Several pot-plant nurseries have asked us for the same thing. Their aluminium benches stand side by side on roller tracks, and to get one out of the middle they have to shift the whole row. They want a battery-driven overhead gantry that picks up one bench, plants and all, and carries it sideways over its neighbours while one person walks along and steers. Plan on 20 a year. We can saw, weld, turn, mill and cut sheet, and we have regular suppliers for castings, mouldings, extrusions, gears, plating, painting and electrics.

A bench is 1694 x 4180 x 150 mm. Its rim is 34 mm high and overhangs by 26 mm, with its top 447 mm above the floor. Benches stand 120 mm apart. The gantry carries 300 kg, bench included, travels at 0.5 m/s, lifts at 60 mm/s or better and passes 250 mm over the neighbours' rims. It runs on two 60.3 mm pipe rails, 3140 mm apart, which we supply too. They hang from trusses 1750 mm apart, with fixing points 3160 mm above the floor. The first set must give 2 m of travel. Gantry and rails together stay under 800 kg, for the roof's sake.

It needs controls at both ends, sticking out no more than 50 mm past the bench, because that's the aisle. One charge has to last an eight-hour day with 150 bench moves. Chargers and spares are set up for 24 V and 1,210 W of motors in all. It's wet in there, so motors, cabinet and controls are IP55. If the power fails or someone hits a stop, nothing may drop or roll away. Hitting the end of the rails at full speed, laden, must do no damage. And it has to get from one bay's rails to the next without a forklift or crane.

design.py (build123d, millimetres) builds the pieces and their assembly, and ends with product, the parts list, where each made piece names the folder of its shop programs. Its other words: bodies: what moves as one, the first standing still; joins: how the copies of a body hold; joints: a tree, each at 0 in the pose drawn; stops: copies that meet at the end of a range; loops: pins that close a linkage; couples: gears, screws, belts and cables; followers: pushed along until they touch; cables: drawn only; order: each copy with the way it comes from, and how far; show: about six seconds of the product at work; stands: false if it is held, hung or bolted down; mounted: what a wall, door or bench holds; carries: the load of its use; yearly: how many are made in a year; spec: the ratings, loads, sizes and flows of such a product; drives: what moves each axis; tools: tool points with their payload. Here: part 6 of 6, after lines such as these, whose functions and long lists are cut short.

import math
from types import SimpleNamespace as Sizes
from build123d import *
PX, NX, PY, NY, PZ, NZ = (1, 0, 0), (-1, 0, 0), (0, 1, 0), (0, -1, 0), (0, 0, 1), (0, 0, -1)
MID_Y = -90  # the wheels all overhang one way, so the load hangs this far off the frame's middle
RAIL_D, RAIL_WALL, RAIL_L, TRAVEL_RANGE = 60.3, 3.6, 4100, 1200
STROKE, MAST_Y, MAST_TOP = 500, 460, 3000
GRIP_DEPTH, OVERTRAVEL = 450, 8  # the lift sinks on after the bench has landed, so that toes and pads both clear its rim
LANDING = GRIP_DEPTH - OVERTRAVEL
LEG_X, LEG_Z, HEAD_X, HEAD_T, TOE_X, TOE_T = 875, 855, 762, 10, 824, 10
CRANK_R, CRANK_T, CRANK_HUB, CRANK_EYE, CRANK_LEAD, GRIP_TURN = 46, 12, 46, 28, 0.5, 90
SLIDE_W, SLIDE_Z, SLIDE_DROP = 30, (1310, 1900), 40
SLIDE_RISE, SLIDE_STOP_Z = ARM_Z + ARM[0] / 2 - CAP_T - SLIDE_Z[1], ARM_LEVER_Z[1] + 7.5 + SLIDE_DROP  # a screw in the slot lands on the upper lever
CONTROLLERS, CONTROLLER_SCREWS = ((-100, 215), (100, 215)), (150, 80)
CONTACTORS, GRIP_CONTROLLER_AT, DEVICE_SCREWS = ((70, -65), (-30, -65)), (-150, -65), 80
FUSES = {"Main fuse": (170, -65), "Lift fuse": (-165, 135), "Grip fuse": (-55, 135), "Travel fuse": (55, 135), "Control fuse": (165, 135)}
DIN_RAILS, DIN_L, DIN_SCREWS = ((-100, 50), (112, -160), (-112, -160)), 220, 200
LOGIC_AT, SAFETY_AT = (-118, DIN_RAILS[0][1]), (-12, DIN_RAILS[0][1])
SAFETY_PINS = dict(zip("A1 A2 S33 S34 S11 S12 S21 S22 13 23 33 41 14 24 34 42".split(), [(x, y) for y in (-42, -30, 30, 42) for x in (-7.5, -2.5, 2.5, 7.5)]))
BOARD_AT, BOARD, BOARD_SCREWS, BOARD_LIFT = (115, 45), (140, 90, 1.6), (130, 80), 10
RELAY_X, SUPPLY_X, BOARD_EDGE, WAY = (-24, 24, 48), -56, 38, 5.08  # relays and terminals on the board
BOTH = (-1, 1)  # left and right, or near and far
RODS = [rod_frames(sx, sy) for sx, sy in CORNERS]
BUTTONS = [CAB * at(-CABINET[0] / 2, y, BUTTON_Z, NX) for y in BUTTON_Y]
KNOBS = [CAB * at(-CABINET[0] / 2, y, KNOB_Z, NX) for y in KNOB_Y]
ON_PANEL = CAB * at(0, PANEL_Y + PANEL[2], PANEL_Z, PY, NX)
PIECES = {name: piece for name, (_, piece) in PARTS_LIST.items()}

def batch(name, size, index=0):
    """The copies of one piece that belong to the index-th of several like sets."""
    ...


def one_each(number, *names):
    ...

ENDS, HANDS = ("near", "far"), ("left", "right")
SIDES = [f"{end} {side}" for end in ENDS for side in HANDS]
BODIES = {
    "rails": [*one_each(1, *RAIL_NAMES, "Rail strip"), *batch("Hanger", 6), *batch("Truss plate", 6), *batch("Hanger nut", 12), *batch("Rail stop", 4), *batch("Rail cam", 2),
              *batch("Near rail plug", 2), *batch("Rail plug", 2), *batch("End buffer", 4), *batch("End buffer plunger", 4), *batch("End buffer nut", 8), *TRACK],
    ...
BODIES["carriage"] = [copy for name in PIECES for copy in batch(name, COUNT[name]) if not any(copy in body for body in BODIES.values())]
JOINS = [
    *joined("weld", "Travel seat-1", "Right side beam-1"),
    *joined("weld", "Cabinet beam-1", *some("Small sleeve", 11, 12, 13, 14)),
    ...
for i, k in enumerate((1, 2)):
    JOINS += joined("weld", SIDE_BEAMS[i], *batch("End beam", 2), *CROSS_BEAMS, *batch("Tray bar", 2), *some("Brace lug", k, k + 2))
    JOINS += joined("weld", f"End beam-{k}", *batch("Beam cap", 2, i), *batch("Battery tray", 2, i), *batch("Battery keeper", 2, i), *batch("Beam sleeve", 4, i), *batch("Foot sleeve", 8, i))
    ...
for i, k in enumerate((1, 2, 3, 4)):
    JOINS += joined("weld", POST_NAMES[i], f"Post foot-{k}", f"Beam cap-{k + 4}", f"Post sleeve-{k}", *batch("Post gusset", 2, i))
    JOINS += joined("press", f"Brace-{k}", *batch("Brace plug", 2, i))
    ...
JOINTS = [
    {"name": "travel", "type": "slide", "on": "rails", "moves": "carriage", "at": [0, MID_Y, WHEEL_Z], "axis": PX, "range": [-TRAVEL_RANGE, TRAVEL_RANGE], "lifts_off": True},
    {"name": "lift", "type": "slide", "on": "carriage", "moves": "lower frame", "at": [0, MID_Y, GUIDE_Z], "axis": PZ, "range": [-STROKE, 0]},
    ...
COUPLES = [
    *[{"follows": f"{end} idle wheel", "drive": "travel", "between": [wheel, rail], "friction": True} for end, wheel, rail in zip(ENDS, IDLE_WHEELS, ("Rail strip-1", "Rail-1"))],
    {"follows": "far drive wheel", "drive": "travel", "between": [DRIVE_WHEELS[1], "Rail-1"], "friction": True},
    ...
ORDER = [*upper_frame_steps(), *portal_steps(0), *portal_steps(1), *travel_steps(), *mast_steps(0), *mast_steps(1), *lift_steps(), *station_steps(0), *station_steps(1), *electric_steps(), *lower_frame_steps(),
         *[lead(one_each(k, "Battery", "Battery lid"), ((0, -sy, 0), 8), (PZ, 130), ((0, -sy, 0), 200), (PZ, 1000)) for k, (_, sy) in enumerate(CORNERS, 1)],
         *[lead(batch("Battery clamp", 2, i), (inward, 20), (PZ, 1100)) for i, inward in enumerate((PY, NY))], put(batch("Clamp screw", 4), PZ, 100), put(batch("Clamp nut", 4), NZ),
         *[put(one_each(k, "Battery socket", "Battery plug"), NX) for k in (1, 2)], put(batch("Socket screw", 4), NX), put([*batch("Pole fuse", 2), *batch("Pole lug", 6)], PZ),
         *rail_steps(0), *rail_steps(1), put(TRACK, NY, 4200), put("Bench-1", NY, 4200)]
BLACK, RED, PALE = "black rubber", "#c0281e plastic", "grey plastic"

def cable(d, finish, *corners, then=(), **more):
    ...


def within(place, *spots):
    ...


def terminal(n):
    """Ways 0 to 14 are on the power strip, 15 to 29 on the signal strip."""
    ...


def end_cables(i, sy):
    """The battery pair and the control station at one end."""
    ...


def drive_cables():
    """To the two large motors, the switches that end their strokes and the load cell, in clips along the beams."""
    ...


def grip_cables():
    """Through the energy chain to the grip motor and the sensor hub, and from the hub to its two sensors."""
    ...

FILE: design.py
def cabinet_cables():
    """Each wire rises from its terminal, crosses in front of the devices and drops on the other; places are on the mounting panel."""
    def strip(n, deck=1):
        return terminal(n), DIN_RAILS[1][1] + 8 * deck, 48

    def post(k, n):
        return CONTROLLERS[k][0] - 45 + 30 * n, CONTROLLERS[k][1] - 32, 58

    def grip(n, row):
        return GRIP_CONTROLLER_AT[0] - 18 + 12 * n, GRIP_CONTROLLER_AT[1] + 25 * row, 30

    def logic(n, row):
        return LOGIC_AT[0] - 84 + 12 * n, LOGIC_AT[1] + 36 * row, 42

    def board(x, row):
        return BOARD_AT[0] + x, BOARD_AT[1] + (BOARD_EDGE + 7) * row, BOARD_LIFT + 6

    def pair(spot, span, y, z):
        return [(spot[0] + s * span, spot[1] + y, z) for s in (1, -1)]

    main, lift_fuse, grip_fuse, travel_fuse, control = [pair(spot, 24, 0, 40) for spot in FUSES.values()]
    contact, coil, mirror_contact = [[pair(spot, *sizes) for spot in CONTACTORS] for sizes in ((18, 0, 90), (8, -16, 74), (8, 16, 74))]
    safety = {name: (SAFETY_AT[0] + x, SAFETY_AT[1] + y, 80) for name, (x, y) in SAFETY_PINS.items()}
    plus, minus, bus = control[1], strip(3), contact[1][1]
    wires = [(8, RED, main[1], contact[0][0]), (8, RED, contact[0][1], contact[1][0]), (7, BLACK, post(0, 1), post(1, 1)), (4, RED, main[1], control[0]), (3, RED, plus, logic(0, -1)), (3, BLACK, minus, logic(1, -1))]
    # The stop circuit: two channels through both buttons, a contact for each contactor and one for the brakes
    wires += [(3, RED, plus, safety[pin]) for pin in ("A1", "13", "23", "33", "41")] + [(3, BLACK, minus, end) for end in (safety["A2"], coil[0][1], coil[1][1], board(SUPPLY_X + WAY, -1))]
    for deck, out, back in ((1, "S11", "S12"), (-1, "S21", "S22")):
        wires += [(3, PALE, safety[out], strip(15, deck)), (3, PALE, strip(16, deck), strip(19, deck)), (3, PALE, strip(20, deck), safety[back])]
    wires += [(3, RED, safety["14"], coil[0][0]), (3, RED, safety["24"], coil[1][0]), (3, RED, safety["34"], board(SUPPLY_X, -1)), (3, PALE, safety["42"], logic(14, 1)),
              (3, PALE, mirror_contact[0][1], mirror_contact[1][0]), (3, PALE, mirror_contact[1][1], safety["S34"])]
    # Lift and travel
    for k, (out, fuse) in enumerate(((9, lift_fuse), (5, travel_fuse))):
        wires += [(7, RED, bus, fuse[0]), (7, RED, fuse[1], post(k, 0)), (7, BLACK, strip(1 + 2 * k), post(k, 1)), (4, PALE, logic(k, 1), (CONTROLLERS[k][0], CONTROLLERS[k][1] + 31, 56)),
                  (3, PALE, logic(4 + k, 1), board(RELAY_X[1 + k] - 5, 1))]
        for pole in (0, 1):
            wires += [(6, BLACK, post(k, 2 + pole), strip(out + pole)), (3, PALE, board(RELAY_X[1 + k] - 5 + pole * WAY, -1), strip(out + 2 + pole))]
    wires += [(3, PALE, logic(3, 1), (CONTROLLERS[1][0] + 15, CONTROLLERS[1][1] + 31, 56))]  # the travel controller's coast input
    # Grip: the sensor of the gripping height works K1 itself, and K1 enables the controller
    wires += [(4, RED, bus, grip_fuse[0]), (4, RED, grip_fuse[1], grip(0, -1)), (4, BLACK, minus, grip(1, -1)), *[(4, PALE, grip(2 + k, -1), strip(13 + k)) for k in (0, 1)],
              (4, PALE, logic(2, 1), grip(0, 1)), (3, PALE, strip(28, -1), board(RELAY_X[0] - 5, 1)), *[(3, PALE, board(RELAY_X[0] - 5 + pole * WAY, -1), grip(2 + pole, 1)) for pole in (0, 1)]]
    wires += [(4, PALE, strip(n), logic(14 - k, -1)) for k, n in enumerate((17, 21, *range(23, 30)))]
    leads = [cable(d, finish, *within(ON_PANEL, a, (*a[:2], 128 + 8 * (k % 8)), (*b[:2], 128 + 8 * (k % 8)), b)) for k, (d, finish, a, b) in enumerate(wires)]
    ends = [(minus, logic(7, 1)), (safety["S33"], mirror_contact[0][0]), *[(plus, logic(n, 1)) for n in (9, 10, 11, 12)]]  # lamp, reset, two buttons, key switch, selector
    sides = [(2, PALE, device, 4 * s, end) for device, both in zip(BUTTONS + KNOBS[::2], ends) for s, end in zip(BOTH, both)]
    sides += [(8, RED, KNOBS[1], 5 * s, end) for s, end in ((-1, strip(0)), (-1, strip(2)), (1, main[0]))]
    for d, finish, device, aside, end in sides:
        rear = within(device, (0, aside, -48), (0, aside, -80))
        over = within(ON_PANEL, (*end[:2], 195), end)
        leads.append(cable(d, finish, *rear, (rear[1][0], over[0][1], rear[1][2] + 10), *over))
    return leads


# Supply rails
#   24 V battery: two pairs of 12 V 90 Ah in series, each with an 80 A fuse on its plus pole and its own SB50 plug, which also takes the charger. 16 mm2 to ways 0 to 3,
#     then isolator and 80 A main fuse. Lift and travel never run together. Nothing on board is above 30 V, so the frame has no earth.
#   24 V drives, 65 A peak: from the main fuse through two 100 A contactors in series, then a fuse for each controller: lift 40 A, travel 25 A, grip 7.5 A.
#   24 V control, 3 A: through a 4 A fuse to the safety relay and the logic controller, which feeds sensors, lamp and gauges.
#   24 V brakes, 0.8 A: from the control rail through the safety relay's third contact to the relay board (2 A fuse). No motor can feed it back.
# Loads
#   Lift motor, 40 A, limited to 65 A: controller 1. Its brake, 0.8 A: relay K2. Cable 2 x 6 + 2 x 1 mm2 from ways 9 to 12, under the left drive beam.
#   Travel motor, 20 A, limited to 37 A: controller 2. Its brake, 0.6 A: relay K3. Cable 2 x 4 + 2 x 1 mm2 from ways 5 to 8, under the cabinet beam.
#     Each of the two trips after 2 s above its motor's rated current, and a brake is freed only while its controller reports ready. Each motor's fan sits on its rotor.
#   Grip motor, 5 A: the grip controller, which allows 9 A for 0.2 s to start, and then trips at 5 A closing and 2.5 A opening. Cable 2 x 1.5 mm2 from ways 13 and 14, through the energy chain.
#     The grip closes only while K3 frees the travel brake and controller 2 coasts: the first leg to meet the bench rolls the gantry over its middle.
#     The brake closes again when the grip stops. After a trip the grip can only run the other way.
# Inputs; a broken lead always bars a move. There are no encoders: the operator drives by eye
#   1 to 4, two travel switches, ways 25 and 26: the contact that opens at 20 degrees slows that direction to 50 mm/s, the one at 40 degrees stops it.
#   5 to 7, three lift sensors, ways 27 to 29: off the speed flag the lift creeps at 15 mm/s; it stops at the grip flag, and at either end of the run flag, from where it can only go back.
#     Travel has its full speed only while the lift is up, having risen off the speed flag and then off the run flag. At any other height it creeps at 50 mm/s; the key switch bars it.
#   8, load cell, 4 to 20 mA, way 24: the force in the racks, 1.9 kN with the lower frame alone. While lowering, a fall of 0.4 kN slows the lift, and under 1.1 kN it stops:
#     5 kN before all wheels would rise. Over 5.6 kN hoisting stops.
#   9 and 10, grip closed and grip open, way 23, by the hub's cable in the energy chain: the lift moves only with one of them.
#     At the closed signal the controller brakes to a quarter of its speed, and runs on to the end plates until it trips.
#     The grip moves only while the grip flag's sensor holds K1 in, and the load cell reads the lower frame alone, within 0.25 kN.
#   11 to 22, joysticks and selectors, ways 17 and 21, by a 12-core cable to each box. 23 to 25, two cabinet buttons and the selector of the station.
#   26, key switch for a change of bay: with the grip closed the lift creeps on past the grip flag and the 1.1 kN limit, stands on the bench and raises its wheels 32.
#   27 to 29, the controllers' ready signals. 30, the safety relay's signal contact.
# Stop circuit
#   Each stop button breaks both channels of the safety relay (ways 15, 16, 19, 20; a deck each), which drops both contactors and the brakes' supply, whatever the logic controller does.
#   It stays off until the reset button is pressed and let go, and the reset runs through both contactors' mirror contacts, so a welded one bars it.
CABLES = [*end_cables(0, -1), *end_cables(1, 1), *drive_cables(), *grip_cables(), *cabinet_cables()]

product = {
    "name": "Greenhouse bench transport gantry",
    "yearly": 20,
    "pieces": PIECES,
    "bodies": BODIES,
    "joins": JOINS,
    "joints": JOINTS,
    "couples": COUPLES,
    "followers": [{"joint": f"{side} switch", "between": one_each(k, "Switch lever", "Rail cam"), "toward": -1} for k, side in enumerate(HANDS, 1)],
    "loops": [{"between": [f"{side} rod", f"{side} leg"], "at": list(frames[1].position), "axis": PY} for side, frames in zip(SIDES, RODS)],
    "stops": [{"joint": "travel", "at": -TRAVEL_RANGE, "between": ["Idle post-1", "End buffer plunger-1"]}, {"joint": "travel", "at": TRAVEL_RANGE, "between": ["Drive post-1", "End buffer plunger-2"]},
              {"joint": "lift", "at": 0, "between": ["Top plate-1", "Buffer-1"]}, {"joint": "lift", "at": -STROKE, "between": ["Stop ear-1", "Buffer-5"]},
              {"joint": "grip", "at": 0, "between": ["Ball carriage-1", "Rail end plate-1"]},
              *[{"joint": f"{end} box", "at": value, "between": pair} for k, end in enumerate(ENDS, 1)
                for value, pair in ((-SLIDE_DROP, [f"Slide stop-{k}", f"Clamp lever-{2 * k}"]), (SLIDE_RISE, one_each(k, "Slide", "Drop cap")))]],
    # Travel: 2.36 N m x 10 x 0.82 on a 32 radius. Lift: 4.8 N m x 80 x 0.6 on a 36 radius. Grip: 0.57 N m x 240 x 0.4.
    # On wet rails the driven wheels slip at about 670 N, laden, below the travel drive's peak; a ramp of 0.3 m/s2 asks 370 N.
    "drives": [{"joint": "travel", "by": ["Travel motor-1", "Travel rotor-1"], "rated": 600, "peak": 1100, "speed": 500, "brake": True},
               {"joint": "lift", "by": ["Lift motor-1", "Lift rotor-1"], "rated": 6300, "peak": 10000, "speed": 70, "brake": True},
               {"joint": "grip", "by": ["Grip motor-1", "Grip rotor-1"], "rated": 50, "peak": 90, "speed": 37}],
    "tools": [{"on": "Mast beam-1", "at": [0, MID_Y, LEG_Z], "payload_kg": 300}],
    "carries": [{"on": batch("Toe", 4), "newtons": 2950}],
    "cables": CABLES,
    "order": ORDER,
    "show": [{"move": {"near joystick.tilt": 15}, "seconds": 0.2}, {"move": {"lift": -LANDING}, "seconds": 1.1}, {"move": {"lift": -GRIP_DEPTH, "bench": -OVERTRAVEL}, "seconds": 0.2},
             {"move": {"grip": GRIP_TURN, "near joystick.tilt": 0}, "seconds": 0.6}, {"move": {"lift": -150, "bench": LANDING - 150}, "seconds": 0.8},
             {"move": {"lift": -GRIP_DEPTH, "bench": -OVERTRAVEL}, "seconds": 0.8}, {"move": {"grip": 0}, "seconds": 0.6}, {"move": {"lift": -LANDING, "bench": 0}, "seconds": 0.2},
             {"move": {"lift": 0}, "seconds": 1.1}, {"move": {"near joystick.lean": 15}, "seconds": 0.2},
             {"move": {"travel": TRAVEL_RANGE}, "seconds": 1.6}, {"move": {"travel": 0, "near joystick.lean": 0}, "seconds": 1.6}],
    "stands": False,
    "mounted": [*batch("Hanger", 6), "Track-1"],
    # Watts are the three motors' output together. IP55 holds for motors, cabinet and controls; the batteries stand open
    "spec": {"grams": 600000, "volts": 24, "watts": 1210, "ip": 55},
}
